**Kick-off memo: AI racing car robot kit**

A regional education authority is tendering for a small four-wheeled car on which students learn to program self-driving: mapping, lane following and racing. We plan for 2,000 a year. It arrives as a kit that students finish with hand tools and no soldering. School technicians must be able to replace wheels, motors and batteries the same way.

The tender fixes this equipment:
- Jetson Nano developer kit: board 100 x 80 mm, M2.5 holes on 86 x 58 mm, 5 V.
- Laser scanner: M2.5 holes in two pairs, 56 and 40 mm apart, with 70 mm between the pairs. It needs a clear view all round.
- Camera board: 25 x 24 mm, M2 holes on 21 x 12.5 mm. It must tilt by hand from 10° up to 30° down and stay there.
- Charger: 12.6 V, 2 A, 5.5 x 2.1 mm plug. Charging is done in the car.

Targets:
- At most 280 x 220 x 220 mm and 1.7 kg, ready to run.
- Steers by its front wheels like a road car, and turns round between walls 1 m apart.
- 1.5 m/s on a level floor until the battery cuts off. It measures its travel in steps of 1 mm or finer.
- 15 mm of ground clearance, for cable covers.
- 1.5 hours at an average of 20 W, from at most 12.6 V. The battery protects itself against overcharge, deep discharge and short circuit.
- Joins the school's 2.4 and 5 GHz wireless network.
- Survives a hand leaning on the scanner with 100 N, and a 30 N rearward knock on the camera.

It runs indoors, sometimes on freshly mopped floors, and students will drive it into walls.

We are a small sheet-metal shop. Moulding tools are bought outside, five at most, and our own assembly is by hand.

---

## What the brief loads

A hand on the scanner is the heaviest steady load. The scanner's axis lies 55.5 mm behind the front axle of a 151 mm wheelbase, so the front axle takes 63 N of the 100 N. The other loads are the 30 N knock high on the camera, a stalled steering servo, stalled drive motors and crashes into walls.

## Fitting everything into 280 mm

| Choice | Taken | Alternative, and why it loses |
|---|---|---|
| Layout | Cells, main board, computer and scanner stacked | On one deck, steering with bumper (118 mm), cells (60), computer (100) and motors (53) need about 330 mm |
| Drive | Two gear motors, one per rear wheel | One motor needs a differential and leaves each wheel's travel unmeasured |
| Servo | On its side, 20 mm high | Upright, its 37 mm case reaches 59 mm above the floor, through the cross plate at 44 mm |
| Kingpins | Held above and below, between two plates | On one plate, the wheel's 15 mm offset bends a cantilever |

The servo sets the front posts at 22 mm: its 20 mm case plus 1 mm above and below. The cells set the board's posts at 26 mm: a 20 mm holder on a 6 mm foam pad. There is no suspension, since indoor floors are flat and the tyres sit on foam.

## Two motors end to end

Each motor is rated at 740 rpm at 12 V. On a 68 mm tyre that is 2.6 m/s. At the 7.5 V cut-off it is 1.65 m/s, or about 1.6 after rolling drag.

Accelerating 1.48 kg at 2 m/s² takes 1.48 x 2 x 0.034 / 2 = 0.05 N m a wheel, against 0.1 rated and 0.35 stalled. The encoder gives 11 pulses x 4 x 10:1 = 440 counts a turn, or 0.49 mm each.

The output shaft sits 7 mm off the gearbox's centre. Turned downward, it lifts the 37 mm gearbox to 0.5 mm above the chassis. The flanges are folded up from the chassis, with a window in each bend so that the gearbox's rim seats on flat metal. Between the two encoders 18 mm remains. The shaft is 15.5 mm long, so the second motor slides in with 2.5 mm to spare.

## Steering like a road car

A drag link runs from the servo arm to the left knuckle, and a track rod joins the knuckles ahead of the axle. The track balls stand 16.5 mm ahead of the kingpins and 11 mm outboard, inside the rims. At lock the inner wheel turns 29° and the outer 22°; true rolling asks for 21°. The turn's centre is then about 320 mm from the car's centreline, and the outermost tyre runs at 0.44 m.

Scrubbing both front wheels on the spot takes about 2 x 3.7 N x 0.8 x 15 mm = 0.09 N m at the kingpins. Through the linkage that is 0.05 N m at the servo, which is rated at 0.3.

The stalled servo sizes the parts. Straight ahead, 0.9 N m becomes 1.58 N m at the left kingpin, and 1.58 / 0.0165 = 96 N in the track rod. At lock it is 2.59 N m on a 10.3 mm lever, or 250 N. A 3 mm steel rod buckles at about 365 N over 144 mm.

Each front wheel runs on two 5 x 10 x 4 bearings. Its nut clamps the rim against a cross pin, so the bearings carry no clamping load.

## Driving into walls

A 2.6 m/s crash carries 5.0 J; a full battery, at 12.6 V, adds a tenth. Foam only 3 mm proud would leave part of it to the plates, so the foam stands 20 mm proud: giving way by 10 mm, it stops the car with 5.0 / 0.010 = 500 N on average. Over 192 x 20 mm that asks for foam that averages 0.13 MPa on the way.

Held by three posts alone, the foam would slide back toward the track rod. It is glued to the front of the bumper plate, which is folded down behind it: 500 N x 10 mm on 184 x 2² / 6 = 123 mm³ gives 41 MPa. The fold's lower edge stands 0.3 mm ahead of the chassis, which backs it.

If the front tyres reached 20 mm a side beyond the bumper, a door frame could strike a wheel directly. The foam therefore reaches 96 mm out, as far as the rear tyres, and the plates 92 mm. At lock a front tyre swings to 41 mm ahead of its axle; the plates' ends begin at 44.5 mm. The foam's rounded corner runs at √(213² + 401²) + 15 = 469 mm from the turn's centre, so the turn takes 0.94 m.

## Scanner, camera and the load path down

Each scanner post stands within 20 mm of a deck post, so the deck bends little: at most 20 N x 19 mm on its 29.5 mm rear strip, about 20 MPa. The load then passes through the computer's corners into the main board. The front corners overhang the board's own posts by 22.5 mm: 61 N x 22.5 mm over the 1.6 mm board gives about 43 MPa and a dip of 1 to 2 mm, with only 2 mm free above the cross plate. The chassis sees 63 N x 44.5 mm on 52 mm³, or 54 MPa.

The camera mast and cross plate are one folded piece. The knock gives 30 N x 64.5 mm on a 40 x 2 mm section, 73 MPa against a yield near 190. Beside its bend relief, the cross plate takes half that moment as twist: 3 x 968 / (13 x 2²) gives 56 MPa in shear, against about 110. Rubber washers in the tilt hinge provide friction and take up scatter in the bends.

## Power and leads

Three 18650 cells in series give 12.6 V full. The target is 30 Wh, which at 11.1 V is 2.7 Ah, so we order 3 Ah cells that deliver the 9 A peak. A 10 A fuse and a guard (4.25 V and 2.5 V a cell, 12.5 A) protect them, and charging stops above 45 °C.

Every lead has a plug. The motor leads have slack for plugging in behind the car. The camera's flat cable hangs in a loop behind the mast, which takes up the tilt.

## Pieces, materials and four moulds

| Pieces | Material | Process and what it asks |
|---|---|---|
| Chassis, mast, tilt bracket, bumper plate, deck, servo arm | 5052-H32, 2 mm | Laser, folds where needed, anodise; one 2 mm bend radius, reliefs at bends |
| Servo mount | 5052-H32, 1.5 mm | Laser, fold, drill, anodise |
| Knuckles, left and right | PA6-GF30 | Moulded; parted at axle height, draft both ways |
| Rims | ABS | Moulded; side cores for the tyre seat, drafted spoke windows |
| Tyres; inserts | Natural rubber; foam | Moulded round a core; sliced tube |
| Couplers, bushes, nut bars, ball spacer | Brass C360 | Sawn or turned |
| Stub axles; hex drivers | 11SMnPb30 steel; 6061-T6 | Turned |
| Steering rods | Stainless 304 | Cut wire, threaded |
| Bumper pad; cell pad | Foam | Laser; steel-rule die |
| Motor sleeve; camera spacer | PETG; acrylic | Printed; laser |
| Main board; USB bridge | FR4 | Assembled boards |

Rim, tyre and two knuckles make four moulding tools. Bought in are the motors, servo, bearings, ball ends, posts, cells with holder, antennas and the tendered equipment.

## Building and repairing it

1. We solder the boards and set the knuckles' inserts.
2. Servo, knuckles and mast go on the chassis, then the linkage and bumper.
3. Cells snap in under the main board, which is screwed down, and the computer goes on top.
4. Motors slide in from behind, then come deck, scanner, camera and wheels.

To change cells, free the camera's cable, undo four screws under the chassis, lift the stack on its leads' slack and unplug them. Changing the servo means taking off the stack and then the mast. A wheel comes off with one nut or screw. Behind it, a motor is freed by taking off its coupler, four screws and the clipped sleeve; it slides out behind and unplugs.

## Check against the brief

| Target | Verdict |
|---|---|
| 280 x 220 x 220 mm | Met, with the antennas upright or folded back: 262 x 192 x 147 |
| 1.7 kg | Met on estimate: 1.48 kg, to be weighed |
| Turn within 1 m | Met by calculation: 0.88 m at the tyres and 0.94 m at the bumper's corner, to be measured at full lock |
| 1.5 m/s to cut-off | Not shown: 1.6 m/s leaves 7% for losses in the H-bridges and leads and for the motors' speed tolerance. These are to be worked out, then tested at cut-off; if they take more, the cut-off voltage must rise |
| 1 mm travel steps | Met: 0.49 mm |
| 15 mm clearance | Met: 17.6 mm under the screw heads |
| 1.5 h at 20 W | To be tested, with 3 Ah cells |
| 12.6 V at most, charged in the car | Voltage met: 3 x 4.2 V. Charging needs a plug at most 12 mm across where it passes the rear tyre, which the buyer has yet to confirm |
| Battery protection | To be tested |
| Wireless network | Two dual-band antennas; at 75 mm they may cost some range, which is to be tested |
| Camera tilt | Met: over 60° down and 90° up; holding to be tested |
| Clear scan all round | The antennas clear it: at 75 mm long they end, upright, at 54 + 75 = 129 mm, below the scan plane at 138 mm. Antennas of 138 mm would each hide about 6° of the beam, or make the car too long when folded back. The camera's cable passes less than 2 mm below the scan plane, and tilting the camera to 10° up lifts the cable's end by 2.7 mm, enough to cut the beam. At that tilt the target is missed until the scanner gets longer posts, for which there is height |
| 100 N on the scanner | Met by calculation for strength: 54 MPa in the chassis against 190, 43 in the board against over 300 for FR4. The board's dip may use up its 2 mm gap, so its front edge needs a support; the scanner itself to be tested |
| 30 N on the camera | Met by calculation: 73 MPa in the mast, 56 MPa shear in the cross plate; the camera's own lens mount to be tested |
| Tendered equipment fits | Met, except that the charger's plug is yet to be confirmed: holes drawn at 86 x 58 mm, at 56 and 40 mm with 70 between, and at 21 x 12.5 mm |
| Hand tools, no soldering | Met |
| Five moulding tools | Met: four |
| 2,000 a year, assembled by hand | Not shown: our hours per kit are to be worked out |
| Mopped floors, driving into walls | Mopped floors to be tested: the motors and linkage are unsealed. Walls missed on one corner, with about 190 MPa in the bumper plate, its yield; straight on it sees 41 MPa, to be tested |

Weak spots, all still open:
- A crash on one corner is the bumper's worst. 500 N at the plate's end, 49.5 mm beyond the outer post, puts 24.8 N m on about 129 mm³ of the folded plate, or 192 MPa against a yield near 190, and the peak runs above the average, so the end may stay bent. The plate must be thicker than 2 mm, and then tested.
- At lock the inner front tyre swings about 5 mm out past the bumper, where a door frame can still strike it. The bumper has to reach 101 mm out, which the 220 mm width allows.
- With the servo stalled at lock, the knuckle sees an estimated 90 MPa beside its hub notch. That needs a test on nylon that has taken up moisture, and thicker arms than 4 mm if it cracks.
- The cells are not balanced, and the linkage is open to dirt. The guard needs a balancing circuit, and the ball joints need covers.

design.py (build123d, millimetres) builds the pieces and their assembly, and ends with product, the parts list, where each made piece names the folder of its shop programs. Its other words: bodies: what moves as one, the first standing still; joins: how the copies of a body hold; joints: a tree, each at 0 in the pose drawn; loops: pins that close a linkage; couples: gears, screws, belts and cables; rolls: how it runs on the floor; cables: drawn only; order: each copy with the way it comes from, and how far; show: about six seconds of the product at work; along: threaded on before the wire is fixed; bends: pressed aside as the other moves; yearly: how many are made in a year; spec: the ratings, loads, sizes and flows of such a product; drives: what moves each axis; tools: tool points with their payload. Part 1 of 3:

FILE: design.py
"""Four-wheeled AI racing car kit. x runs rearward from the front axle, y to the car's right, z up from the floor."""
import math

from build123d import *


SIDES = (-1, 1)  # left, right
UP, DOWN, FORWARD, REARWARD, LEFT, RIGHT = (0, 0, 1), (0, 0, -1), (-1, 0, 0), (1, 0, 0), (0, -1, 0), (0, 1, 0)
ON = (Align.CENTER, Align.CENTER, Align.MIN)
CLEAR = {2: 2.3, 2.5: 2.8, 3: 3.3}  # holes for screws
PITCH = {2: 0.4, 2.5: 0.45, 3: 0.5, 4: 0.7}

# Running gear
WHEELBASE = 151
TYRE_R, WHEEL_W = 34, 26
AXLE_Z = TYRE_R
FRONT_FACE_Y, REAR_FACE_Y = 89, 96  # the rims' outer faces
FRONT_SPIN, REAR_SPIN = 6, 26  # where the first spoke stands
TREAD_PITCHES, TREAD_DEPTH, SHOULDER_R, TYRE_WALL = 24, 1, 4, 1.8
RIM_R, RIM_SEAT_R, RIM_BORE_R, RIM_FLANGE = 26, 24.6, 22.8, 2.2
SPOKES, SPOKE_W, HUB_DISH, NUT_SEAT = 10, 3.9, 8, 12
HEX_AF, HEX_FLOOR, HEX_MOUTH = 12, 14.5, 20  # 12 mm model-car wheel hexagon, depths from the rim's face
HEX_ROUND = 0.9  # half the rim's wall, in the corners and round the floor of its socket
HEX_CORNER_D, HEX_FACE_D = 13.5, HEX_AF - 2 * HEX_ROUND  # couplers and hex drivers are turned to clear these radii
HEX_CHAMFER = (HEX_CORNER_D - HEX_FACE_D) / 2
INSERT_R, INSERT_W = 31.1, 17
BEAD_R, BEAD_W = RIM_SEAT_R - 1, 2  # as moulded: stretched 4% onto its seat, it grips with about 0.7 N m
BEAD_KEY_W, BEAD_KEY_R = 3, 25.5

# Plates
SHEET, BEND_R = 2, 2
BEND = SHEET + BEND_R
FLOOR_Z = 22  # top of the chassis
NOSE_X, NOSE_Y, TAIL_X, TAIL_Y = -54.7, 92, 177, 56
BUMPER_BACK_X, BUMPER_TIP_X, WAIST_Y = -31, -44.5, 37
BUMPER_H, BUMPER_PROUD = 20, 20
BUMPER_FACE_X = -57  # front of the bumper plate's fold, which stands 0.3 ahead of the chassis and is backed by it in a crash
BUMPER_POSTS = [(-47, y) for y in (-42.5, 0, 42.5)]
KINGPIN_Y, KINGPIN_HOLE, EAR_R = 61, 4.4, 5
CROSS_POST_H, CROSS_BACK_X = 22, 14
CROSS_SPINE_X = 19  # wider under the base board, where it takes the mast's moment
CROSS_POSTS = [(x, s * 45.5) for s in SIDES for x in (-6, 6)]
CROSS_Z = FLOOR_Z + CROSS_POST_H
FLANGE_R, FLANGE_Y = 20, TAIL_Y + BEND_R  # FLANGE_Y: the inner face
FLANGE_WINDOW_W, FLANGE_WINDOW_R = 16, 1  # through each flange's bend, so that the gearbox's rim seats on the flat
MAST_W, MAST_NECK_W, MAST_TAPER_Z = 40, 27, (70, 85)

# Gear motors: 37 mm gearbox, M3 on a 31 circle, 6 mm shaft with a flat
GEARBOX_D, GEARBOX_L, CAN_D, CAN_L = 37, 22, 33, 22
SHAFT_OFFSET, SHAFT_D, SHAFT_FLAT, SHAFT_L, BOSS_D = 7, 6, 2.5, 15.5, 12
GEARBOX_Z = AXLE_Z + SHAFT_OFFSET
GEARBOX_PCD, GEARBOX_SCREWS = 31, (0, 60, 120, 180)
PINION_R, CLUSTER_R, CLUSTER_PINION_R, OUTPUT_GEAR_R = 2, 6, 2.25, 7.5  # pitch radii, 10:1 in all
CLUSTER_AT = (7.9, 5.7)
COUPLER_L, COUPLER_HEX_L, COUPLER_D, COUPLER_BORE_L, SET_SCREWS = 18, 7, 11.6, 11.4, (3, 8)
SET_SCREW_D, SET_SCREW_L = 2.5, 3
COUPLER_BORE_D = SHAFT_D + 0.02  # H7 on the shaft
COUPLER_Y = REAR_FACE_Y - HEX_FLOOR - COUPLER_L
ENCODER_D, ENCODER_T, ENCODER_H, ENCODER_TAB_R, ENCODER_TURN = 30, 1.2, 5, 24, 190  # its socket lies beside the can, on a tab that points forward
MOTOR_ROOM = 2 * (FLANGE_Y - GEARBOX_L - CAN_L - ENCODER_H) - SHAFT_L  # 2.5 to spare as the second motor goes in
XH_PITCH, XH_H, XH_W, XH_MATED = 2.5, 7, 5.8, 9.8  # JST XH, 3 A, at both ends of the motors' leads
XH_PINS = [(k - 2.5) * XH_PITCH for k in range(6)]  # motor, 3.3 V, Hall A, Hall B, ground, motor
SLEEVE_L, SLEEVE_MOUTH, SLEEVE_TURN = 71.4, 31.2, 45  # the mouth faces forward and down
SLEEVE_BORE, SLEEVE_WALL = CAN_D - 0.6, 1.6  # as printed: sprung open by the cans, the clip grips them with about 20 N mm

# Steering: standard servo, holes 48 x 10, 25-tooth spline
SERVO_Z, SERVO_FACE_X, SERVO_Y = 33, -2, -10
SERVO_L, SERVO_W, SERVO_H, SERVO_LUG_X, SERVO_LUG = 40.5, 20, 37, SERVO_FACE_X + 9, 2.5
SERVO_SEAMS, SERVO_LEAD_X = (SERVO_FACE_X + 13, SERVO_FACE_X + 30), SERVO_FACE_X + 33
SERVO_HOLE_SPAN, SERVO_HOLE_PITCH = 48, 10
SERVO_HOLES = [(SERVO_Y + s * SERVO_HOLE_SPAN / 2, SERVO_Z + t * SERVO_HOLE_PITCH / 2) for s in SIDES for t in SIDES]
NUT_BAR_L, NUT_BAR_W, NUT_BAR_T = 15.6, 6, 4  # behind each leg of the mount, where no spanner would reach a nut
MOUNT_X, MOUNT_LEG_W, MOUNT_BACK_X = SERVO_LUG_X + SERVO_LUG, 8, 41
MOUNT_T = 1.5  # and its bend radius
MOUNT_LEGS = [SERVO_Y + s * 24.5 for s in SIDES]
MOUNT_SCREWS = [(25, y) for y in MOUNT_LEGS]
ARM_X, ARM_R, ARM_SCREW_R = SERVO_FACE_X - 7, 15.5, 7.5  # ARM_X: the servo arm's rear face
ARM_HUB_R, ARM_EYE_R, SERVO_WHEEL_T = 10, 5, 2.5
SPACER_L, SPACER_D, SPACER_TIP_D, SPACER_RIM = 3.5, 6, 4.4, 1.5
DRAG_ARM = (-26, -8)  # its ball from the left kingpin: rearward, outward
TRACK_ARM = (-16.5, 11)  # outboard of the kingpins, inside the rims: at lock the inner wheel turns 29 degrees and the outer 22, where Ackermann's rule gives 21
STEERING_RANGE = [-41, 57]  # of the servo, from lock to lock
KNUCKLE_ARM_Z = (-1.5, 2.5)  # from the axle: the drag ball stands on its arm, the track balls hang under theirs
BALL_INSERT_D, BALL_INSERT_L = 4, 6  # each ball has a screw of its own and bears on a brass insert M3, set hot
BALL_BOSS_Z = KNUCKLE_ARM_Z[1] - BALL_INSERT_L
KNUCKLE_Y, KNUCKLE_R, KNUCKLE_PLAY = (-6, 7.5), 7, 0.15
KNUCKLE_ROOT_R, KNUCKLE_EYE_R, BALL_SCREW_HOLE = 5, 4, 3.1
TRACK_WEB_Y, TRACK_WEB_R, HUB_NOTCH_R = -4, 12, 1.5  # a web from the track arm's eye to the barrel carries the twist of the ball that hangs under it
BEARING_D, BEARING_W, AXLE_D, AXLE_THREAD_D = 10, 4, 5, 4  # bearing MR105
BEARING_SEAT_D = BEARING_D - 0.08  # a light push; the axle's head and the hex driver keep both bearings against the shoulder
BUSH_D, BUSH_BORE, BUSH_L = 4.2, 2.6, SHEET + 2 * KNUCKLE_PLAY
AXLE_HEAD_D, AXLE_HEAD_L, AXLE_PIN_Y, AXLE_THREAD_Y, AXLE_END_Y, PIN_D = 6.4, 1.5, 9, 12, 22, 2  # from the kingpin
AXLE_JOURNAL_D = AXLE_D - 0.02  # slides through the bearings
HEX_DRIVER_L, HEX_DRIVER_NOSE, HEX_DRIVER_BORE, HEX_SLOT_W = 5.9, 0.6, AXLE_D + 0.1, PIN_D + 0.1
HEX_SLOT_DEPTH = AXLE_PIN_Y + PIN_D / 2 - (FRONT_FACE_Y - HEX_FLOOR - HEX_DRIVER_L - KINGPIN_Y)
BALL_D, BALL_H, BALL_END_R, BALL_END_L, ROD_D, ROD_GRIP = 5.8, 6, 4, 16.5, 3, 7
ARM_BALL = Vector(ARM_X - SHEET - SPACER_L - BALL_H / 2, 0, SERVO_Z + ARM_R)
TRACK_BALLS = [Vector(TRACK_ARM[0], s * (KINGPIN_Y + TRACK_ARM[1]), AXLE_Z + BALL_BOSS_Z - BALL_H / 2) for s in SIDES]
DRAG_BALL = Vector(DRAG_ARM[0], -KINGPIN_Y - DRAG_ARM[1], AXLE_Z + KNUCKLE_ARM_Z[1] + BALL_H / 2)
DRAG_ROD_L = round((DRAG_BALL - ARM_BALL).length - 2 * (BALL_END_L - ROD_GRIP), 1)
TRACK_ROD_L = (TRACK_BALLS[1] - TRACK_BALLS[0]).length - 2 * (BALL_END_L - ROD_GRIP)

# Camera: 25 x 24 board, M2 on 21 x 12.5; sizes from the tilt axis
TILT_X, TILT_Z, TILT = -8, 109.5, -4
MAST_EAR_R, MAST_EAR_Y = 5, MAST_NECK_W / 2 + BEND_R  # inner faces, 2 wider each side for the bend radius
BRACKET_X, BRACKET_EAR_R, THUMB_D, THUMB_L = -5.5, 3.5, 2, 5
FRICTION_D, FRICTION_T, EAR_GAP = 7, 1, 0.8  # a rubber washer in each gap takes up the bends' scatter; finger-tight, the two hold 0.4 N m
BRACKET_EAR_Y = MAST_EAR_Y - EAR_GAP  # outer faces
BRACKET_ROOT_Z, BRACKET_ROOT_W, BRACKET_BEND_Y = -1.5, 5, BRACKET_EAR_Y - BEND  # the ears' bends lie in reliefs between the camera's screws
CAMERA_W, CAMERA_Z, LENS_Z, CAMERA_SPACER_T, CAMERA_BOARD_T = 25, (-10.5, 13.5), -1.2, 2, 1
CAMERA_HOLES = [(s * 10.5, z) for s in SIDES for z in (-8.2, 4.3)]
CAMERA_X = BRACKET_X - SHEET - CAMERA_SPACER_T - CAMERA_BOARD_T  # the board's front
RIBBON_W, RIBBON_T, RIBBON_END_H, RIBBON_SOCKET_H = 16, 0.3, 10, 5.5
RIBBON_WAY = [(-17, 132), (-7, 136), (6, 129), (11, 110), (6, 84)]  # x, z
RIBBON_BEND_R, RIBBON_LOW_Z, RIBBON_STEP_Z = 4.5, 52, (120, 75)

# Base board and cells
PCB, BASE_POST_H = 1.6, 26
BASE_Z = FLOOR_Z + BASE_POST_H
BASE_TOP = BASE_Z + PCB
BASE_X, BASE_Y, BASE_EAR_Y = (16, 131.5), 40.5, 51.5
BASE_POSTS = [(x, s * 31) for x in (44.5, 116.5) for s in SIDES]
HOLDER_X, HOLDER_L, HOLDER_W, HOLDER_H, CELL_PITCH = 80.5, 77, 60, 20, 19.3  # three 18650 cells
CELL_D, CELL_L, HOLDER_WALL, HOLDER_END = 18.4, 65, 1.4, 2
CONTACT_T, CONTACT_W, CONTACT_TOE = 0.3, 7, 1.1  # each contact's foot lies on a pad under the board, and its toe stands out past the holder
CONTACT_PRESS = 0.3  # how far the cell pushes each leaf back
HOLDER_PEGS, PEG_D = [(-26, -27), (22.5, 23.5)], 2.3  # from the holder's middle; they take the cells' sideways load off the solder
CELL_XS = [HOLDER_X + k * CELL_PITCH for k in (-1, 0, 1)]
CELL_WAYS = (-1, 1, -1)  # the side of each cell's plus
CELL_Z = BASE_Z - HOLDER_WALL - CELL_D / 2
CELL_PAD_X, CELL_PAD_Y, CELL_PAD_T = (41.5, 121), 40, 6
ANTENNAS, SMA_HOLE = [(126, s * 45.5) for s in SIDES], 6.5
ANTENNA_Z, ANTENNA_SEAM, ANTENNA_HINGE, ANTENNA_TONGUE = BASE_TOP + 4, 21, 30, 3  # seam and hinge from the foot's mouth
ANTENNA_L = 75  # from the foot's mouth too; upright, the tip stays below the scan plane
SWITCH_AT, DISPLAY_AT, SPEAKER_AT, LIDAR_SOCKET_AT = (113, -44), (125, -4), (32, 27.5), (126.5, 26)
SWITCH_TRAVEL, SWITCH_PINS = 3.6, [(k * 4.7, 4.5) for k in (-1, 0, 1)]
JACK_LUGS = [(0, 13.7, 0), (0, 7.7, 0), (4.7, 10.7, 90)]  # pin, sleeve and switch of a 5.5 x 2.1 barrel socket: x, y from its mouth, turn
DISPLAY_PINS = [((k - 1.5) * 2.54, -17.5) for k in range(4)]
LEAD_L = PCB + 1.2  # of pins through the board
VOLUME_AT, VOLUME_D, VOLUME_Z, VOLUME_TURN = (32, -33), 16, (1.8, 4), 135
CHARGE_AT, SERVO_HEADER_AT, MOTOR_SOCKETS = (111.5, 53.5), (46, -14), [(115, s * 14) for s in SIDES]  # the charger's plug passes ahead of the rear tyre

# Computer: 100 x 80 carrier, M2.5 on 86 x 58
STUD_H, STUD_SPIGOT = 7, 3.6
COMPUTER_X, COMPUTER_L, COMPUTER_W = 67.5, 100, 80
COMPUTER_Z = BASE_TOP + STUD_H
COMPUTER_TOP = COMPUTER_Z + PCB
COMPUTER_POSTS = [(x, y) for x in (22, 108) for y in (-22, 36)]
PORT_Y, JACK_X, VIDEO_X, USB_XS, USB_ZS, NETWORK_X, MICRO_X = -40.5, 23.5, 41.5, (60.5, 77.5), (3.5, 12), 94.7, 110
HEADER_AT, FAN_HEADER_AT, RIBBON_SOCKETS = (108, 7), (93, -13), [(21.5, -5), (21.5, 20)]
SPRING_PINS_AT = (HEADER_AT[0], HEADER_AT[1] - 8.5 * 2.54)  # under header pins 1 to 6
MODULE_X, MODULE_Y, MODULE_Z, MODULE_T = 66.5, (-4, 40), 65, 1.2
MODULE_POSTS = [(MODULE_X + s * 32.3, 37) for s in SIDES]
CARD_AT, BUTTON_HEADER_AT, JUMPER_AT = (80, 33.5), (53.5, 33), (30.7, -28)
NETWORK_LAMPS = [(s * 5.2, 2) for s in SIDES]  # x, z
SINK_L, SINK_W, SINK_H = 59, 39, 18.3
SINK_Z = MODULE_Z + MODULE_T + 1
FAN_AT, FAN_W, FAN_H, FAN_HOLES, FAN_SEAT = (66, 19.5), 40, 10, 32, 2
FAN_Z = SINK_Z + SINK_H
RADIO_AT, RADIO_STUDS = (78, 18), [(12.5, s * 6.5, 2.3) for s in SIDES]  # M.2 2230 card and its two antenna sockets
BRIDGE_Y, BRIDGE_W, BRIDGE_Z = -47, 14.5, (49, 65)
BRIDGE_USB_Z, BRIDGE_MICRO_Z = COMPUTER_TOP + USB_ZS[0], BASE_TOP + 1.4
USB_LEGS, MICRO_LEGS = (11.8, 2), (6.5, 1.2)  # the two legs of each plug's shell: span, width

# Deck and lidar
DECK_POST_H = 31
DECK_Z = COMPUTER_TOP + DECK_POST_H
DECK_X, DECK_Y, DECK_NOTCH_X, DECK_NOTCH_Y = (18.5, 117.5), 39.5, (43.5, 88), -5
LIDAR_X, LIDAR_POST_H, LIDAR_BASE_H = 55.5, 25, 6
LIDAR_Z = DECK_Z + SHEET + LIDAR_POST_H
LIDAR_HOLES = [(x, s * y) for x, y in ((-28, 28), (42, 20)) for s in SIDES]  # from the head's axis
DRUM_R, DRUM_Z, SCAN_Z = 35, (11, 30.3), 21.5  # heights from the lidar base's underside
DRUM_SCREWS = [(28 * math.cos(math.radians(a)), 28 * math.sin(math.radians(a))) for a in (-47, 47, 180)]
LIDAR_MOTOR_D, LIDAR_MOTOR_Z, LIDAR_MOTOR_SCREWS = 32, (-15.5, 1.5), [(0, s * 12.5) for s in SIDES]
PULLEY_X, BELT_Z, BELT_D, BELT_DRUM_R, BELT_PULLEY_R = 46, 9, 2, 34.5, 8
LASER_Y, RECEIVER_Y = 17.5, -17.5


# ---------------------------------------------------------------- drawing aids

def at(origin, z=UP, x=None):
    """A place whose z axis points the given way."""
    return Location(Plane(origin, x_dir=x, z_dir=z))


def outline(points):
    """A face through corners (x, y) or (x, y, radius)."""
    face = Face(Wire.make_polygon([p[:2] for p in points]))
    for x, y, r in (p for p in points if len(p) == 3):
        face = face.fillet_2d(r, [face.vertices().sort_by_distance((x, y, 0))[0]])
    return face if face.normal_at().Z > 0 else -face


def both_sides(half):
    """Corners of one side, and their mirror image across the x axis."""
    return half + [(p[0], -p[1], *p[2:]) for p in reversed(half)]


def hexagon(across_flats):
    return outline([(across_flats / math.sqrt(3) * math.cos(k * math.pi / 3), across_flats / math.sqrt(3) * math.sin(k * math.pi / 3)) for k in range(6)])


def turned(profile):
    """A solid of revolution about z from corners (r, z) or (r, z, radius)."""
    return Solid.revolve(Plane.XZ * outline(profile), 360, Axis.Z)


def block(x, y, z):
    """A box between the given limits."""
    return Solid.make_box(x[1] - x[0], y[1] - y[0], z[1] - z[0], Plane((x[0], y[0], z[0])))


def rod(origin, way, d, length):
    return Solid.make_cylinder(d / 2, length, Plane(origin, z_dir=way))


def quarter_bend(centre, start, end, width, t=SHEET, r=BEND_R):
    """A right-angled bend about centre, from the direction start to the direction end."""
    plane = Plane(centre, x_dir=start, z_dir=Vector(start).cross(Vector(end))).offset(-width / 2)
    return Solid.make_cylinder(r + t, width, plane, 90) - Solid.make_cylinder(r, width, plane)


def ear_face(radius, reach, hole=None):
    """A round-ended ear: x along its bend, y from the bend's end out to the eye at reach."""
    with BuildSketch() as ear:
        with BuildLine():
            Polyline((-radius, reach), (-radius, 0), (radius, 0), (radius, reach))
            ThreePointArc((radius, reach), (0, reach + radius), (-radius, reach))
        make_face()
        if hole:
            with Locations((0, reach)):
                Circle(hole / 2, mode=Mode.SUBTRACT)
    return ear.sketch


def lever(hub, eye, reach):
    """Two round ends and their tangents: the hub at the origin, the eye at reach along y."""
    lean = math.asin((hub - eye) / reach)
    low, high = (hub * math.cos(lean), hub * math.sin(lean)), (eye * math.cos(lean), reach + eye * math.sin(lean))
    with BuildSketch() as plan:
        with BuildLine():
            Line(low, high)
            ThreePointArc(high, (0, reach + eye), (-high[0], high[1]))
            Line((-high[0], high[1]), (-low[0], low[1]))
            ThreePointArc((-low[0], low[1]), (0, -hub), low)
        make_face()
    return plan.sketch


# ---------------------------------------------------------------- plates

NOSE = [(NOSE_X, NOSE_Y, 4), (BUMPER_TIP_X, NOSE_Y, 2), (BUMPER_TIP_X, 66, 10), (-40.5, 52, 20), (-39.5, WAIST_Y + 1, 7)]  # the front tyres swing behind its ends
KINGPIN_EAR = [(-10, 41, 1), (-10, 47, 2), (-3, KINGPIN_Y + EAR_R, 4), (3, KINGPIN_Y + EAR_R, 4)]


def chassis_plan():
    with BuildSketch() as plan:
        add(outline(both_sides([*NOSE, (-14, WAIST_Y, 3), *KINGPIN_EAR, (10, 47, 2), (10, 39, 3), (24, 39, 20), (WHEELBASE - FLANGE_R - 3, TAIL_Y, 10), (TAIL_X, TAIL_Y, 1.5)])))
        with Locations(BUMPER_POSTS + CROSS_POSTS + BASE_POSTS + MOUNT_SCREWS):
            Circle(CLEAR[3] / 2, mode=Mode.SUBTRACT)
        with Locations([(0, s * KINGPIN_Y) for s in SIDES]):
            Circle(KINGPIN_HOLE / 2, mode=Mode.SUBTRACT)
        with Locations([(WHEELBASE, s * TAIL_Y) for s in SIDES]):
            SlotOverall(FLANGE_WINDOW_W, 2 * FLANGE_WINDOW_R, mode=Mode.SUBTRACT)
    return plan.sketch


def motor_flange():
    reach = GEARBOX_Z - FLOOR_Z - BEND_R
    with BuildSketch() as flange:
        add(ear_face(FLANGE_R, reach))
        SlotOverall(FLANGE_WINDOW_W, 2 * FLANGE_WINDOW_R, mode=Mode.SUBTRACT)
        with Locations((0, reach - SHAFT_OFFSET)):
            Circle(BOSS_D / 2 + 0.1, mode=Mode.SUBTRACT)
        with Locations([Vector(0, reach) + Vector(GEARBOX_PCD / 2, 0).rotate(Axis.Z, a) for a in GEARBOX_SCREWS]):
            Circle(CLEAR[3] / 2, mode=Mode.SUBTRACT)
    return flange.sketch


FLANGE_LEG_W = FLANGE_R - FLANGE_WINDOW_W / 2
FLANGE_LEGS = [WHEELBASE + s * (FLANGE_R - FLANGE_LEG_W / 2) for s in SIDES]


def make_chassis():
    with BuildPart() as chassis:
        extrude(chassis_plan(), SHEET)
        for s in SIDES:
            add([quarter_bend((x, s * TAIL_Y, BEND), DOWN, (0, s, 0), FLANGE_LEG_W) for x in FLANGE_LEGS])
            extrude(Plane((WHEELBASE, s * FLANGE_Y, BEND), x_dir=(-s, 0, 0), z_dir=(0, s, 0)) * motor_flange(), SHEET, dir=(0, s, 0))
    return chassis.part


def bumper_plan():
    with BuildSketch() as plan:
        add(outline(both_sides([(BUMPER_FACE_X + BEND, NOSE_Y), *NOSE[1:], (BUMPER_BACK_X, WAIST_Y, 1)])))
        with Locations(BUMPER_POSTS):
            Circle(CLEAR[3] / 2, mode=Mode.SUBTRACT)
    return plan.sketch


def bumper_face():
    """x across, y upward to the bend's end; it reaches down to the chassis's underside."""
    low = BEND_R - SHEET - BUMPER_H
    return outline([(-NOSE_Y, 0), (-NOSE_Y, low, 4), (NOSE_Y, low, 4), (NOSE_Y, 0)])


def make_bumper_plate():
    with BuildPart() as plate:
        extrude(bumper_plan(), SHEET)
        add(quarter_bend((BUMPER_FACE_X + BEND, 0, -BEND_R), UP, FORWARD, 2 * NOSE_Y))
        extrude(Plane((BUMPER_FACE_X, 0, -BEND_R), x_dir=RIGHT, z_dir=REARWARD) * bumper_face(), SHEET, dir=REARWARD)
    return plate.part


def bumper_pad_plan():
    """As wide as the rear tyres."""
    return outline(both_sides([(BUMPER_FACE_X - BUMPER_PROUD, REAR_FACE_Y, 15), (BUMPER_FACE_X, REAR_FACE_Y, 1)]))


def make_bumper_pad():
    with BuildPart() as pad:
        extrude(bumper_pad_plan(), BUMPER_H)
    return pad.part


def cell_pad_corners():
    (front, back), (front_post, back_post), y = CELL_PAD_X, (BASE_POSTS[0][0], BASE_POSTS[2][0]), BASE_POSTS[1][1]
    notch = lambda edge, root: [(edge, y - 3.2, 0.5), (root, y - 3.2, 2.5), (root, y + 3.2, 2.5), (edge, y + 3.2, 0.5)]  # round the posts
    return both_sides([*notch(front, front_post + 3.2), (front, CELL_PAD_Y + 0.5, 4), (back, CELL_PAD_Y + 0.5, 4), *notch(back, back_post - 3.2)[::-1]])


def make_cell_pad():
    with BuildPart() as pad:
        extrude(outline(cell_pad_corners()), CELL_PAD_T)
    return pad.part


def cross_plate_plan():
    relief = [(BEND, MAST_W / 2), (BEND + 2, MAST_W / 2, 0.9), (BEND + 2, MAST_W / 2 + SHEET, 0.9), (0.5, MAST_W / 2 + SHEET, 0.5)]
    with BuildSketch() as plan:
        add(outline(both_sides([*relief, (0.5, 33, 2), *KINGPIN_EAR, (CROSS_BACK_X, 50, 3), (CROSS_SPINE_X, 38, 10)])))
        with Locations(CROSS_POSTS):
            Circle(CLEAR[3] / 2, mode=Mode.SUBTRACT)
        with Locations([(0, s * KINGPIN_Y) for s in SIDES]):
            Circle(KINGPIN_HOLE / 2, mode=Mode.SUBTRACT)
        with Locations([(MOUNT_X + MOUNT_T / 2, y) for y in MOUNT_LEGS]):
            RectangleRounded(MOUNT_T + 0.8, MOUNT_LEG_W + 1, 0.3, mode=Mode.SUBTRACT)
    return plan.sketch


def mast_face():
    """x upward from the end of the foot's bend, y across."""
    low, high, top = (z - CROSS_Z - BEND for z in (*MAST_TAPER_Z, TILT_Z + MAST_EAR_R))
    return outline(both_sides([(0, MAST_W / 2), (low, MAST_W / 2, 10), (high, MAST_NECK_W / 2, 10), (top, MAST_NECK_W / 2)]))


def mast_ear():
    return ear_face(MAST_EAR_R, -TILT_X - BEND_R, THUMB_D + 0.2)


def make_mast():
    with BuildPart() as mast:
        extrude(cross_plate_plan(), SHEET)
        add(quarter_bend((BEND, 0, BEND), DOWN, FORWARD, MAST_W))
        extrude(Plane((0, 0, BEND), x_dir=UP, z_dir=REARWARD) * mast_face(), SHEET, dir=REARWARD)
        for s in SIDES:
            add(quarter_bend((-BEND_R, s * MAST_NECK_W / 2, TILT_Z - CROSS_Z), REARWARD, (0, s, 0), 2 * MAST_EAR_R))
            extrude(Plane((-BEND_R, s * MAST_EAR_Y, TILT_Z - CROSS_Z), x_dir=(0, 0, -s), z_dir=(0, s, 0)) * mast_ear(), SHEET, dir=(0, s, 0))
    return mast.part


def camera_plan(holes=True):
    """x across, y upward from the tilt axis."""
    with BuildSketch() as plan:
        with Locations((0, sum(CAMERA_Z) / 2)):
            RectangleRounded(CAMERA_W, CAMERA_Z[1] - CAMERA_Z[0], 1.5)
        if holes:
            with Locations(CAMERA_HOLES):
                Circle(1.1, mode=Mode.SUBTRACT)
    return plan.sketch


def bracket_plan(holes=True):
    relief = 1.4
    with BuildSketch() as plan:
        add(camera_plan(holes))
        for s in SIDES:
            with Locations((s * (BRACKET_BEND_Y + 1), BRACKET_ROOT_Z)):
                Rectangle(2, BRACKET_ROOT_W, mode=Mode.SUBTRACT)
                with GridLocations(0, BRACKET_ROOT_W + relief, 1, 2):
                    RectangleRounded(3.4, relief, 0.6, mode=Mode.SUBTRACT)
    return plan.sketch


def bracket_ear(hand):
    """x along its bend from the root's middle, y out from the bend's end; the eye stands off to one hand."""
    root, side, tip = BRACKET_ROOT_W / 2, BRACKET_EAR_R - BRACKET_ROOT_Z, BRACKET_EAR_R - BRACKET_X - BEND_R
    return outline([(hand * x, *rest) for x, *rest in ((-root, 0), (root, 0), (side, side - root, 2), (side, tip, BRACKET_EAR_R), (-root, tip, BRACKET_EAR_R))])


def make_tilt_bracket():
    with BuildPart() as bracket:
        extrude(Plane.YZ.offset(BRACKET_X - SHEET) * bracket_plan(), SHEET, dir=REARWARD)
        for s in SIDES:
            add(quarter_bend((BRACKET_X + BEND_R, s * BRACKET_BEND_Y, BRACKET_ROOT_Z), FORWARD, (0, s, 0), BRACKET_ROOT_W))
            extrude(Plane((BRACKET_X + BEND_R, s * (BRACKET_EAR_Y - SHEET), BRACKET_ROOT_Z), x_dir=(0, 0, s), z_dir=(0, s, 0)) * bracket_ear(s), SHEET, dir=(0, s, 0))
        add(rod((0, -BRACKET_EAR_Y, 0), RIGHT, THUMB_D, 2 * BRACKET_EAR_Y), mode=Mode.SUBTRACT)
    return bracket.part


def make_camera_spacer():
    with BuildPart() as spacer:
        extrude(camera_plan(), CAMERA_SPACER_T)
    return spacer.part


def servo_mount_plan():
    """The foot runs round the servo's back."""
    inner, outer = MOUNT_LEGS[1] - SERVO_Y - MOUNT_LEG_W / 2, MOUNT_LEGS[1] - SERVO_Y + MOUNT_LEG_W / 2
    half = [(SERVO_FACE_X + SERVO_H + 1, inner, 1), (MOUNT_X + 2 * MOUNT_T, inner), (MOUNT_X + 2 * MOUNT_T, outer), (MOUNT_BACK_X, outer, 4)]
    with BuildSketch() as plan:
        add(Pos(0, SERVO_Y) * outline(both_sides(half)))
        with Locations(MOUNT_SCREWS):
            Circle(CLEAR[3] / 2, mode=Mode.SUBTRACT)
    return plan.sketch


def servo_mount_leg():
    """x across, y upward from the bend's end; its tip stands in the cross plate's slot."""
    height = CROSS_POST_H + SHEET - 2 * MOUNT_T
    return outline([(-MOUNT_LEG_W / 2, 0), (MOUNT_LEG_W / 2, 0), (MOUNT_LEG_W / 2, height, 1), (-MOUNT_LEG_W / 2, height, 1)])


def make_servo_mount():
    with BuildPart() as mount:
        extrude(servo_mount_plan(), MOUNT_T, dir=UP)
        for y in MOUNT_LEGS:
            add(quarter_bend((MOUNT_X + 2 * MOUNT_T, y, 2 * MOUNT_T), DOWN, FORWARD, MOUNT_LEG_W, MOUNT_T, MOUNT_T))
            extrude(Plane((MOUNT_X, y, 2 * MOUNT_T), x_dir=RIGHT, z_dir=REARWARD) * servo_mount_leg(), MOUNT_T, dir=REARWARD)
        add([rod((MOUNT_X, y, z - FLOOR_Z), REARWARD, CLEAR[3], MOUNT_T + 0.2) for y, z in SERVO_HOLES], mode=Mode.SUBTRACT)
    return mount.part


def make_nut_bar():
    with BuildPart() as bar:
        Box(NUT_BAR_L, NUT_BAR_W, NUT_BAR_T, align=ON)
        with GridLocations(SERVO_HOLE_PITCH, 0, 2, 1):
            Hole(1.5)
    return bar.part


def servo_arm_plan():
    with BuildSketch() as plan:
        add(lever(ARM_HUB_R, ARM_EYE_R, ARM_R))
        with Locations((0, 0), (0, ARM_R)):
            Circle(CLEAR[3] / 2, mode=Mode.SUBTRACT)
        with Locations([(s * ARM_SCREW_R, 0) for s in SIDES]):
            Circle(CLEAR[2] / 2, mode=Mode.SUBTRACT)
    return plan.sketch


def make_servo_arm():
    with BuildPart() as arm:
        extrude(servo_arm_plan(), SHEET)
    return arm.part


def deck_plan():
    (front, back), (a, b) = DECK_X, DECK_NOTCH_X
    with BuildSketch() as plan:
        add(outline([(front, -DECK_Y, 1), (back, -DECK_Y, 1), (back, DECK_Y + 0.5, 1), (b, DECK_Y + 0.5, 1), (b, DECK_NOTCH_Y, 1), (a, DECK_NOTCH_Y, 1), (a, DECK_Y + 0.5, 1), (front, DECK_Y + 0.5, 1)]))
        with Locations(COMPUTER_POSTS + [(LIDAR_X + x, y) for x, y in LIDAR_HOLES]):
            Circle(CLEAR[2.5] / 2, mode=Mode.SUBTRACT)
    return plan.sketch


def make_deck():
    with BuildPart() as deck:
        extrude(deck_plan(), SHEET)
    return deck.part


# ---------------------------------------------------------------- wheels: axis z, the outer face at z = 0

RIM_INSIDE = [(RIM_BORE_R + 1.7, -WHEEL_W), (RIM_BORE_R + 0.4, RIM_FLANGE - WHEEL_W), (RIM_BORE_R, -5), (17, -6.2, 12), (8.8, -12.3, 1.5), (8.6, -HEX_MOUTH)]  # flared mouth, barrel, backs of the spokes, hub


def hex_socket():
    socket = Solid.make_loft([Pos(0, 0, -z) * hexagon(HEX_AF + play).outer_wire() for z, play in ((HEX_MOUTH, 0.24), (HEX_FLOOR, 0.12))], ruled=True)
    _, corners, floor = socket.edges().group_by(Axis.Z)
    return socket.fillet(HEX_ROUND, corners + floor)


def spoke_window():
    """The opening between two spokes, with its draft, and the step that it leaves under the rim's lip."""
    half = math.radians(180 / SPOKES)

    def section(z, grow, reach):
        side = lambda r: (r * math.cos(half - math.asin((SPOKE_W / 2 - grow) / r)), r * math.sin(half - math.asin((SPOKE_W / 2 - grow) / r)))
        (x0, y0), (x1, y1) = side(8.9 - grow), side(reach + grow)
        edges = [Edge.make_line((x0, y0), (x1, y1)), Edge.make_three_point_arc((x1, y1), (reach + grow, 0), (x1, -y1)), Edge.make_line((x1, -y1), (x0, -y0)), Edge.make_line((x0, -y0), (x0, y0))]
        return Pos(0, 0, z) * Wire(edges)

    through = Solid.make_loft([section(-13, -0.12, RIM_BORE_R - 0.2), section(1, 0.12, RIM_BORE_R - 0.2)], ruled=True)
    step = Solid.make_loft([section(-1.2, 0.25, RIM_BORE_R + 1.2), section(1, 0.3, RIM_BORE_R + 1.2)], ruled=True)
    return Rot(0, 0, 180 / SPOKES) * (through + step)


def bead_keys():
    """Two ribs on each bead seat, in notches of the bead, carry the torque in the wet."""
    key = outline(both_sides([(BEAD_R - 0.3, BEAD_KEY_W / 2 + 0.3), (BEAD_KEY_R, BEAD_KEY_W / 2 - 0.2)]))
    return [Pos(0, 0, z) * Rot(0, 0, a) * Solid.extrude(key, (0, 0, BEAD_W)) for a in (0, 180) for z in (-RIM_FLANGE - BEAD_W, RIM_FLANGE - WHEEL_W)]


def make_rim():
    face = [(2.1, -HEX_FLOOR), (2.1, -NUT_SEAT), (5.5, -NUT_SEAT, 0.6), (5.6, -HUB_DISH), (7.4, -HUB_DISH), (17.5, 0, 18), (RIM_R, 0, 0.5)]
    seat = [(RIM_R, -RIM_FLANGE), (RIM_SEAT_R, -RIM_FLANGE), (RIM_SEAT_R, RIM_FLANGE - WHEEL_W), (RIM_R - 0.4, RIM_FLANGE - WHEEL_W), (RIM_R - 0.4, -WHEEL_W, 0.5)]
    with BuildPart() as rim:
        add(turned([*face, *seat, *RIM_INSIDE, (2.1, -HEX_MOUTH)]))
        add(bead_keys())
        add(hex_socket(), mode=Mode.SUBTRACT)
        window = spoke_window()
        with PolarLocations(0, SPOKES):
            add(window, mode=Mode.SUBTRACT)
    return rim.part


def tyre_hollow():
    """The room inside the tyre, from the beads outward."""
    wall_r, bead = TYRE_R - TREAD_DEPTH - TYRE_WALL, RIM_FLANGE + BEAD_W
    half = [(-bead, BEAD_R - 1), (-bead, RIM_R + 1.4), (-RIM_FLANGE, RIM_R + 1.9), (-RIM_FLANGE, wall_r, SHOULDER_R - TYRE_WALL)]
    return [(r, z, *rest) for z, r, *rest in half] + [(r, -WHEEL_W - z, *rest) for z, r, *rest in reversed(half)]


def tread_blocks():
    """One pitch of the tread: x across the tyre, y along its circumference."""
    # The middle ribs run along the circumference, with a step halfway
    hook = [(12.4, 3.4), (7.3, 3.4), (6.1, 2.2), (6.1, -2.2), (7.3, -3.4), (12.4, -3.4), (12.4, -1.2), (8.1, -1.2), (8.1, 1.2), (12.4, 1.2)]
    angle = [(5.1, -3.6), (5.1, 3.6), (0.3, 3.6), (0.3, 2.1), (3.6, 2.1), (3.6, -3.6)]
    step = [(-2.4, 4), (-2.4, -0.7), (0.9, -0.7), (0.9, -4), (2.4, -4), (2.4, 0.7), (-0.9, 0.7), (-0.9, 4)]
    return [outline([(s * x, s * y) for x, y in shape]) for shape in (hook, angle) for s in SIDES] + [outline(step)]


def make_tyre():
    groove_r = TYRE_R - TREAD_DEPTH
    wall = [(BEAD_R, -RIM_FLANGE), (RIM_R, -RIM_FLANGE), (RIM_R, -0.3), (RIM_R + 1, -0.3), (RIM_R + 1.3, 0), (groove_r, 0, SHOULDER_R)]
    crown = turned([(25, 0), (TYRE_R, 0, SHOULDER_R), (TYRE_R, -WHEEL_W, SHOULDER_R), (25, -WHEEL_W)])
    root = Plane((TYRE_R - 4.5, 0, -WHEEL_W / 2), x_dir=DOWN, z_dir=REARWARD)
    ribs = [Rot(0, 0, 180 / TREAD_PITCHES) * Solid.extrude(root * face, (5, 0, 0)) & crown for face in tread_blocks()]
    with BuildPart() as tyre:
        add(turned(wall + [(r, -WHEEL_W - z, *rest) for r, z, *rest in reversed(wall)]))
        with PolarLocations(0, TREAD_PITCHES):
            add([rib.solid() for rib in ribs])
        add([turned(tyre_hollow()), *bead_keys()], mode=Mode.SUBTRACT)
    return tyre.part


def make_tyre_insert():
    with BuildPart() as insert:
        Cylinder(INSERT_R, INSERT_W)
        Hole(RIM_SEAT_R)
    return insert.part


def make_coupler():
    with BuildPart() as coupler:
        extrude(hexagon(HEX_AF), COUPLER_L)
        add(turned([(0, 0), (COUPLER_D / 2 - 0.4, 0), (COUPLER_D / 2, 0.4), (COUPLER_D / 2, COUPLER_L - COUPLER_HEX_L), (HEX_CORNER_D / 2, COUPLER_L - COUPLER_HEX_L),
                    (HEX_CORNER_D / 2, COUPLER_L - HEX_CHAMFER), (HEX_FACE_D / 2, COUPLER_L), (0, COUPLER_L)]), mode=Mode.INTERSECT)
        add(turned([(0, 0), (COUPLER_BORE_D / 2 + 0.3, 0), (COUPLER_BORE_D / 2, 0.3), (COUPLER_BORE_D / 2, COUPLER_BORE_L), (2, COUPLER_BORE_L), (2, COUPLER_L), (0, COUPLER_L)]), mode=Mode.SUBTRACT)
        add([rod((0, 0, z), RIGHT, SET_SCREW_D, HEX_AF) for z in SET_SCREWS], mode=Mode.SUBTRACT)
    return coupler.part


def make_motor_sleeve():
    with BuildPart() as sleeve:
        with BuildSketch():
            Circle(SLEEVE_BORE / 2 + SLEEVE_WALL)
            Circle(SLEEVE_BORE / 2, mode=Mode.SUBTRACT)
            lip = math.sqrt(SLEEVE_BORE ** 2 - SLEEVE_MOUTH ** 2) / 2
            add(outline(both_sides([(0, SLEEVE_MOUTH / 2), (lip + 0.6, SLEEVE_MOUTH / 2), (lip + 2.6, SLEEVE_MOUTH / 2 + 1), (lip + 2.6, GEARBOX_D), (GEARBOX_D, GEARBOX_D)])), mode=Mode.SUBTRACT)
        extrude(amount=SLEEVE_L)
    return sleeve.part


# ---------------------------------------------------------------- steering: the knuckle's origin is where kingpin and axle cross

KNUCKLE_TOP, KNUCKLE_BOTTOM = CROSS_Z - AXLE_Z - KNUCKLE_PLAY, FLOOR_Z - AXLE_Z + KNUCKLE_PLAY
KNUCKLE_BORE_R, KINGPIN_PILOT = 4, 2


def knuckle_bore(side):
    """Two bearing seats and the shoulder between them."""
    (a, b), r = KNUCKLE_Y, BEARING_SEAT_D / 2
    profile = [(0, a - 1), (r + 0.3, a - 1), (r + 0.3, a + 0.15), (r, a + 0.45), (r, a + BEARING_W), (KNUCKLE_BORE_R, a + BEARING_W), (KNUCKLE_BORE_R, b - BEARING_W), (r, b - BEARING_W), (r, b - 0.45), (r + 0.3, b - 0.15), (r + 0.3, b + 1), (0, b + 1)]
    return at((0, 0, 0), (0, side, 0), REARWARD) * turned(profile)


def kingpin_pilots():
    """Cored for the thread-forming kingpin screws."""
    r = KINGPIN_PILOT / 2
    return turned([(0, KNUCKLE_BOTTOM), (r + 0.07, KNUCKLE_BOTTOM), (r - 0.08, 0), (r + 0.05, KNUCKLE_TOP), (0, KNUCKLE_TOP)])


def knuckle_balls(side):
    return [(x, side * y) for x, y in ((TRACK_ARM, DRAG_ARM) if side < 0 else (TRACK_ARM,))]


def knuckle_arms(side):
    """The plan of the track arm and its web, and on the left of the drag arm too, with a notch for the wheel's hub."""
    front, eye_y, web_y = TRACK_ARM[0] - KNUCKLE_EYE_R, side * TRACK_ARM[1], side * TRACK_WEB_Y
    with BuildSketch() as plan:
        for x, y in knuckle_balls(side):
            add(lever(KNUCKLE_ROOT_R, KNUCKLE_EYE_R, math.hypot(x, y)), rotation=math.degrees(math.atan2(-x, y)))
        add(outline([(front, eye_y), (front, web_y), (0, web_y), (TRACK_ARM[0], eye_y)]))
        add(outline([(0, side * 7.2), (-9.8, side * 7.2, HUB_NOTCH_R), (-9.8, side * 15), (0, side * 15)]), mode=Mode.SUBTRACT)
        fillet(plan.vertices().sort_by_distance((front, web_y, 0))[0], 1.5 if side < 0 else TRACK_WEB_R)
    return plan.sketch


def knuckle(side):
    """Parted at the axle's height, with draft both ways."""
    (low, high), (inboard, outboard) = KNUCKLE_ARM_Z, KNUCKLE_Y
    balls, arms = knuckle_balls(side), knuckle_arms(side)
    with BuildPart() as part:
        add(rod((0, side * inboard, 0), (0, side, 0), 2 * KNUCKLE_R, outboard - inboard))
        with BuildSketch(Plane.YZ):  # draft on the barrel's ends
            add(outline([(side * (y + way * 0.01 * abs(z)), z) for y, way, zs in ((inboard, 1, (10, 0, -10)), (outboard, -1, (-10, 0, 10))) for z in zs]))
        extrude(amount=10, both=True, mode=Mode.INTERSECT)
        extrude(arms, high, dir=UP, taper=1)
        extrude(-arms.face(), -low, taper=1)
        with Locations(balls):
            add(turned([(0, BALL_BOSS_Z), (KNUCKLE_EYE_R - 0.3, BALL_BOSS_Z), (KNUCKLE_EYE_R - 0.2, low), (0, low)]))
        add(turned([(0, KNUCKLE_BOTTOM), (2.9, KNUCKLE_BOTTOM), (3.4, -5), (3.1, 5), (2.9, KNUCKLE_TOP), (0, KNUCKLE_TOP)]))
        add(knuckle_bore(side), mode=Mode.SUBTRACT)
        add(kingpin_pilots(), mode=Mode.SUBTRACT)
        with Locations(balls):
            Hole(BALL_INSERT_D / 2)
    return part.part


def make_left_knuckle():
    return knuckle(-1)


def make_right_knuckle():
    return knuckle(1)


def make_kingpin_bush():
    with BuildPart() as bush:
        Cylinder(BUSH_D / 2, BUSH_L, align=ON)
        Hole(BUSH_BORE / 2)
    return bush.part


def make_stub_axle():
    """Along z, measured from the kingpin."""
    head, r, tip = KNUCKLE_Y[0], AXLE_JOURNAL_D / 2, AXLE_THREAD_D / 2
    with BuildPart() as axle:
        add(turned([(0, head - AXLE_HEAD_L), (AXLE_HEAD_D / 2, head - AXLE_HEAD_L), (AXLE_HEAD_D / 2, head), (r, head), (r, AXLE_THREAD_Y - 0.5), (tip, AXLE_THREAD_Y), (tip, AXLE_END_Y - 0.5), (tip - 0.5, AXLE_END_Y), (0, AXLE_END_Y)]))
        add(rod((-5, 0, AXLE_PIN_Y), REARWARD, PIN_D, 10), mode=Mode.SUBTRACT)
    return axle.part


def make_hex_driver():
    """Its slot sits on the cross pin; z = 0 is the face that the rim bears on."""
    bore, nose = HEX_DRIVER_BORE / 2, AXLE_HEAD_D / 2
    with BuildPart() as driver:
        extrude(hexagon(HEX_AF), -HEX_DRIVER_L)
        back = HEX_DRIVER_NOSE - HEX_DRIVER_L
        add(turned([(bore, 0), (HEX_FACE_D / 2, 0), (HEX_CORNER_D / 2, -HEX_CHAMFER), (HEX_CORNER_D / 2, back), (nose, back), (nose, -HEX_DRIVER_L), (bore, -HEX_DRIVER_L)]), mode=Mode.INTERSECT)
        add(block((-HEX_SLOT_W / 2, HEX_SLOT_W / 2), (-8, 8), (-HEX_DRIVER_L, HEX_SLOT_DEPTH - HEX_DRIVER_L)), mode=Mode.SUBTRACT)
    return driver.part


def make_ball_spacer():
    with BuildPart() as spacer:
        add(turned([(BALL_SCREW_HOLE / 2, 0), (SPACER_D / 2, 0), (SPACER_D / 2, SPACER_RIM), (SPACER_TIP_D / 2, SPACER_L), (BALL_SCREW_HOLE / 2, SPACER_L)]))
    return spacer.part


def steering_rod(length):
    with BuildPart() as part:
        Cylinder(ROD_D / 2, length, align=ON)
        chamfer(part.edges().filter_by(GeomType.CIRCLE), 0.3)
    return part.part


def make_drag_rod():
    return steering_rod(DRAG_ROD_L)


def make_track_rod():
    return steering_rod(TRACK_ROD_L)


def make_ball_end():
    """The eye's axis is z; the shank points along x."""
    with BuildPart() as end:
        Cylinder(BALL_END_R, 3.2)
        extrude(Pos(0, 0, -1.6) * outline(both_sides([(1.2, BALL_END_R - 0.25), (5.5, 2), (9, 2)])), 3.2)
        add(at((0, 0, 0), REARWARD, UP) * turned([(0, 5), (1.5, 5), (2.5, 9), (2.5, BALL_END_L - 0.4), (2.1, BALL_END_L), (0, BALL_END_L)]))
        Sphere(BALL_D / 2 + 0.03, mode=Mode.SUBTRACT)
        add(rod((BALL_END_L, 0, 0), FORWARD, ROD_D, ROD_GRIP + 1), mode=Mode.SUBTRACT)
    return end.part


def make_link_ball():
    with BuildPart() as ball:
        Sphere(BALL_D / 2)
        Cylinder(1.9, BALL_H)
        Hole(1.52)
    return ball.part


# ---------------------------------------------------------------- circuit boards

def base_board_corners():
    front, back = BASE_X
    return both_sides([(front, BASE_Y, 3), (97, BASE_Y, 2), (106, BASE_Y + 7, 2), (118, BASE_Y + 7, 2), (121, BASE_EAR_Y, 2), (back, BASE_EAR_Y, 3)])


BASE_HOLES = [(p, 3.2) for p in BASE_POSTS] + [(p, STUD_SPIGOT + 0.1) for p in COMPUTER_POSTS] + [(p, SMA_HOLE) for p in ANTENNAS]

CELL_FEET = [(x, s * way * (HOLDER_L / 2 - 1.2)) for x, way in zip(CELL_XS[::-1], CELL_WAYS[::-1]) for s in (1, -1)]  # plus and minus of each cell, on the underside
PEG_HOLES = [(HOLDER_X + x, y) for x, y in HOLDER_PEGS]
SWITCH_LEADS = [(SWITCH_AT[0] + x, SWITCH_AT[1] + y) for x, y in SWITCH_PINS]
CHARGE_LEADS = [(CHARGE_AT[0] + x, CHARGE_AT[1] - y, turn) for x, y, turn in JACK_LUGS]
DISPLAY_LEADS = [(DISPLAY_AT[0] + x, DISPLAY_AT[1] + y) for x, y in DISPLAY_PINS]
PEG_HOLE, SWITCH_HOLE, HEADER_HOLE, SLOT_W, LUG_SLOT_L = PEG_D + 0.1, 1.8, 1, 1, 3


def make_base_board():
    with BuildPart() as board:
        with BuildSketch():
            add(outline(base_board_corners()))
            with Locations([Location((x, y), turn) for x, y, turn in CHARGE_LEADS]):
                SlotOverall(LUG_SLOT_L, SLOT_W, mode=Mode.SUBTRACT)
        extrude(amount=PCB)
        for place, d in BASE_HOLES:
            with Locations(place):
                Hole(d / 2)
        for places, d in ((PEG_HOLES, PEG_HOLE), (SWITCH_LEADS, SWITCH_HOLE), (DISPLAY_LEADS, HEADER_HOLE)):
            with Locations(places):
                Hole(d / 2)
    return board.part


def bridge_corners():
    return [(s * BRIDGE_W / 2, y, 1) for s, y in ((-1, 0), (1, 0), (1, BRIDGE_Z[1] - BRIDGE_Z[0]), (-1, BRIDGE_Z[1] - BRIDGE_Z[0]))]


BRIDGE_SLOTS = [(z - BRIDGE_Z[0], span, width + 0.6) for z, (span, width) in ((BRIDGE_USB_Z, USB_LEGS), (BRIDGE_MICRO_Z, MICRO_LEGS))]  # each plug's height, its slots' span and length


def make_usb_bridge():
    with BuildPart() as board:
        with BuildSketch():
            add(outline(bridge_corners()))
            for y, span, length in BRIDGE_SLOTS:
                with Locations([(s * span / 2, y) for s in SIDES]):
                    SlotOverall(length, SLOT_W, rotation=90, mode=Mode.SUBTRACT)
        extrude(amount=PCB)
    return board.part

# ---------------------------------------------------------------- gear motor: origin on the output shaft at the gearbox's face, y up

MOTOR_AXIS = (0, SHAFT_OFFSET)
CAN_END = -GEARBOX_L - CAN_L
GEARBOX_TAPS = [Vector(*MOTOR_AXIS) + Vector(GEARBOX_PCD / 2, 0).rotate(Axis.Z, 60 * k) for k in range(6)]


def make_gearbox():
    with BuildPart() as box:
        with Locations(MOTOR_AXIS):
            add(turned([(0, 0), (GEARBOX_D / 2, 0, 0.3), (GEARBOX_D / 2, -GEARBOX_L, 0.3), (0, -GEARBOX_L)]))
            add(rod((0, 0, -19), UP, GEARBOX_D - 3, 14), mode=Mode.SUBTRACT)
            add(rod((0, 0, -GEARBOX_L), UP, 8, 4), mode=Mode.SUBTRACT)
        Cylinder(BOSS_D / 2, 1, align=ON)
        add(rod((*CLUSTER_AT, -19), UP, 2, 14))  # the cluster gear's pin
        add(rod((0, 0, -6), UP, SHAFT_D + 0.04, 8), mode=Mode.SUBTRACT)
        add([rod(p, DOWN, 3, 4.2) for p in GEARBOX_TAPS], mode=Mode.SUBTRACT)
    return box.part


def make_output_shaft():
    """With its gear, drawn at the pitch circle."""
    with BuildPart() as shaft:
        r = SHAFT_D / 2 - 0.01
        add(turned([(0, -9.5), (OUTPUT_GEAR_R - 0.05, -9.5), (OUTPUT_GEAR_R - 0.05, -5.1), (r, -5.1), (r, 1.1), (4, 1.1), (4, 1.7), (r, 1.7), (r, SHAFT_L - 0.4), (r - 0.4, SHAFT_L), (0, SHAFT_L)]))
        add(block((-4, 4), (SHAFT_FLAT, 4), (4.5, SHAFT_L)), mode=Mode.SUBTRACT)
    return shaft.part


def make_cluster_gear():
    with BuildPart() as gear:
        add(turned([(1.02, -18.9), (2, -18.9), (2, -16), (CLUSTER_R - 0.05, -16), (CLUSTER_R - 0.05, -13), (CLUSTER_PINION_R - 0.05, -13), (CLUSTER_PINION_R - 0.05, -5.1), (1.02, -5.1)]))
    return gear.part


def make_motor_can():
    r, top = CAN_D / 2, -GEARBOX_L
    with BuildPart() as can:
        add(turned([(1.02, top + 2), (4, top + 2), (4, top), (r, top, 0.8), (r, CAN_END), (1.02, CAN_END)]))
        add(rod((0, 0, CAN_END + 2), UP, CAN_D - 2, CAN_L - 3), mode=Mode.SUBTRACT)
    return can.part


def make_motor_magnet():
    """Two-pole ferrite ring."""
    with BuildPart() as magnet:
        add(rod((0, 0, -GEARBOX_L - 2), DOWN, CAN_D - 2, 14))
        Hole(11.5)
    return magnet.part


def make_motor_rotor():
    """Pinion, three-pole armature, commutator and the encoder's magnet on one shaft."""
    top = -GEARBOX_L
    with BuildPart() as rotor:
        add(turned([(0, -12.5), (PINION_R - 0.05, -12.5), (PINION_R - 0.05, -17), (1, -17), (1, top - 1.1), (3, top - 1.1), (8, top - 2.5), (8, top - 4), (11, top - 4), (11, top - 14), (8, top - 14), (8, top - 15.5), (3, top - 16), (3, CAN_END + 2.1),
                    (1, CAN_END + 2.1), (1, CAN_END - 2), (6, CAN_END - 2), (6, CAN_END - ENCODER_H), (0, CAN_END - ENCODER_H)]))
        with Locations((0, 0, top - 9)), PolarLocations(10, 3):
            Box(4, 2, 10, mode=Mode.SUBTRACT)
    return rotor.part


def make_encoder_board():
    """With its two Hall sensors."""
    with BuildPart() as board:
        add([rod((0, 0, CAN_END), DOWN, ENCODER_D, ENCODER_T), block((0, ENCODER_TAB_R), (-9, 9), (CAN_END - ENCODER_T, CAN_END))])
        Hole(2)
        with Locations((0, 0, CAN_END - ENCODER_H)), PolarLocations(7.5, 2, 135, 180):
            Box(1.5, 4, ENCODER_H - ENCODER_T, align=ON)
    return board.part


# ---------------------------------------------------------------- connectors: they stand on z = 0, pins in a row along y

def make_socket(ways, pitch=2.0, height=6.0, width=4.5):
    """JST socket, PH unless its sizes are given, with the slot for the plug's key."""
    length, half = (ways + 1) * pitch, width / 2 - 0.55
    with BuildPart() as socket:
        Box(width, length, height, align=ON)
        add([block((-half, half), (0.6 - length / 2, length / 2 - 0.6), (1.2, height)), block((half, width), (-2, 2), (2, height))], mode=Mode.SUBTRACT)
    return socket.part


def make_plug(ways, pitch=2.0, height=7.5, width=4.5):
    length, half = (ways + 1) * pitch - 1.2, width / 2 - 0.55
    with BuildPart() as plug:
        add([block((-half, half), (-length / 2, length / 2), (1.2, height)), block((half, half + 0.5), (-1.9, 1.9), (2.2, height))])
    return plug.part


def make_servo_header():
    """Its shroud has a slot for the plug's key."""
    with BuildPart() as header:
        Box(4.2, 9.6, 8.5, align=ON)
        add([block((-1.4, 1.4), (-4.1, 4.1), (2.5, 8.5)), block((-3, -1.4), (2.4, 3.6), (2.5, 8.5))], mode=Mode.SUBTRACT)
        with GridLocations(0, 2.54, 1, 3):
            Box(0.64, 0.64, 8.5, align=ON)
    return header.part


def make_servo_plug():
    with BuildPart() as plug:
        add([block((-1.3, 1.3), (-4, 4), (2.5, 14)), block((-2, -1.3), (2.6, 3.4), (2.5, 14))])
        with GridLocations(0, 2.54, 1, 3):
            Box(0.64, 0.64, 8.5, align=ON, mode=Mode.SUBTRACT)
    return plug.part


def make_barrel_jack(length=14):
    """5.5 x 2.1 socket; its mouth is at y = 0 and faces -y."""
    with BuildPart() as jack:
        add([block((-4.5, 4.5), (0, 3.5), (0, 11)), block((-4.5, 4.5), (0, length), (0, 6.5)), rod((0, 0, 6.5), RIGHT, 8, length)])
        add(rod((0, 0, 6.5), RIGHT, 6.4, 10), mode=Mode.SUBTRACT)
        add(rod((0, 1.5, 6.5), RIGHT, 2, 9))
    return jack.part


def make_charging_socket():
    with BuildPart() as socket:
        add(make_barrel_jack())
        with Locations([Location((x, y, -LEAD_L), turn) for x, y, turn in JACK_LUGS]):
            Box(2.4, 0.5, LEAD_L + 3, align=ON)
    return socket.part


def make_micro_socket():
    """USB micro-B; its mouth is at y = 0 and faces -y."""
    with BuildPart() as socket:
        add(block((-3.8, 3.8), (0, 5.5), (0, 2.8)))
        add(block((-3.45, 3.45), (0, 4.5), (0.5, 2.3)), mode=Mode.SUBTRACT)
    return socket.part


def shell_legs(span, width):
    return [block((s * span / 2 - 0.15, s * span / 2 + 0.15), (-width / 2, width / 2), (-PCB - 0.4, 0)) for s in SIDES]
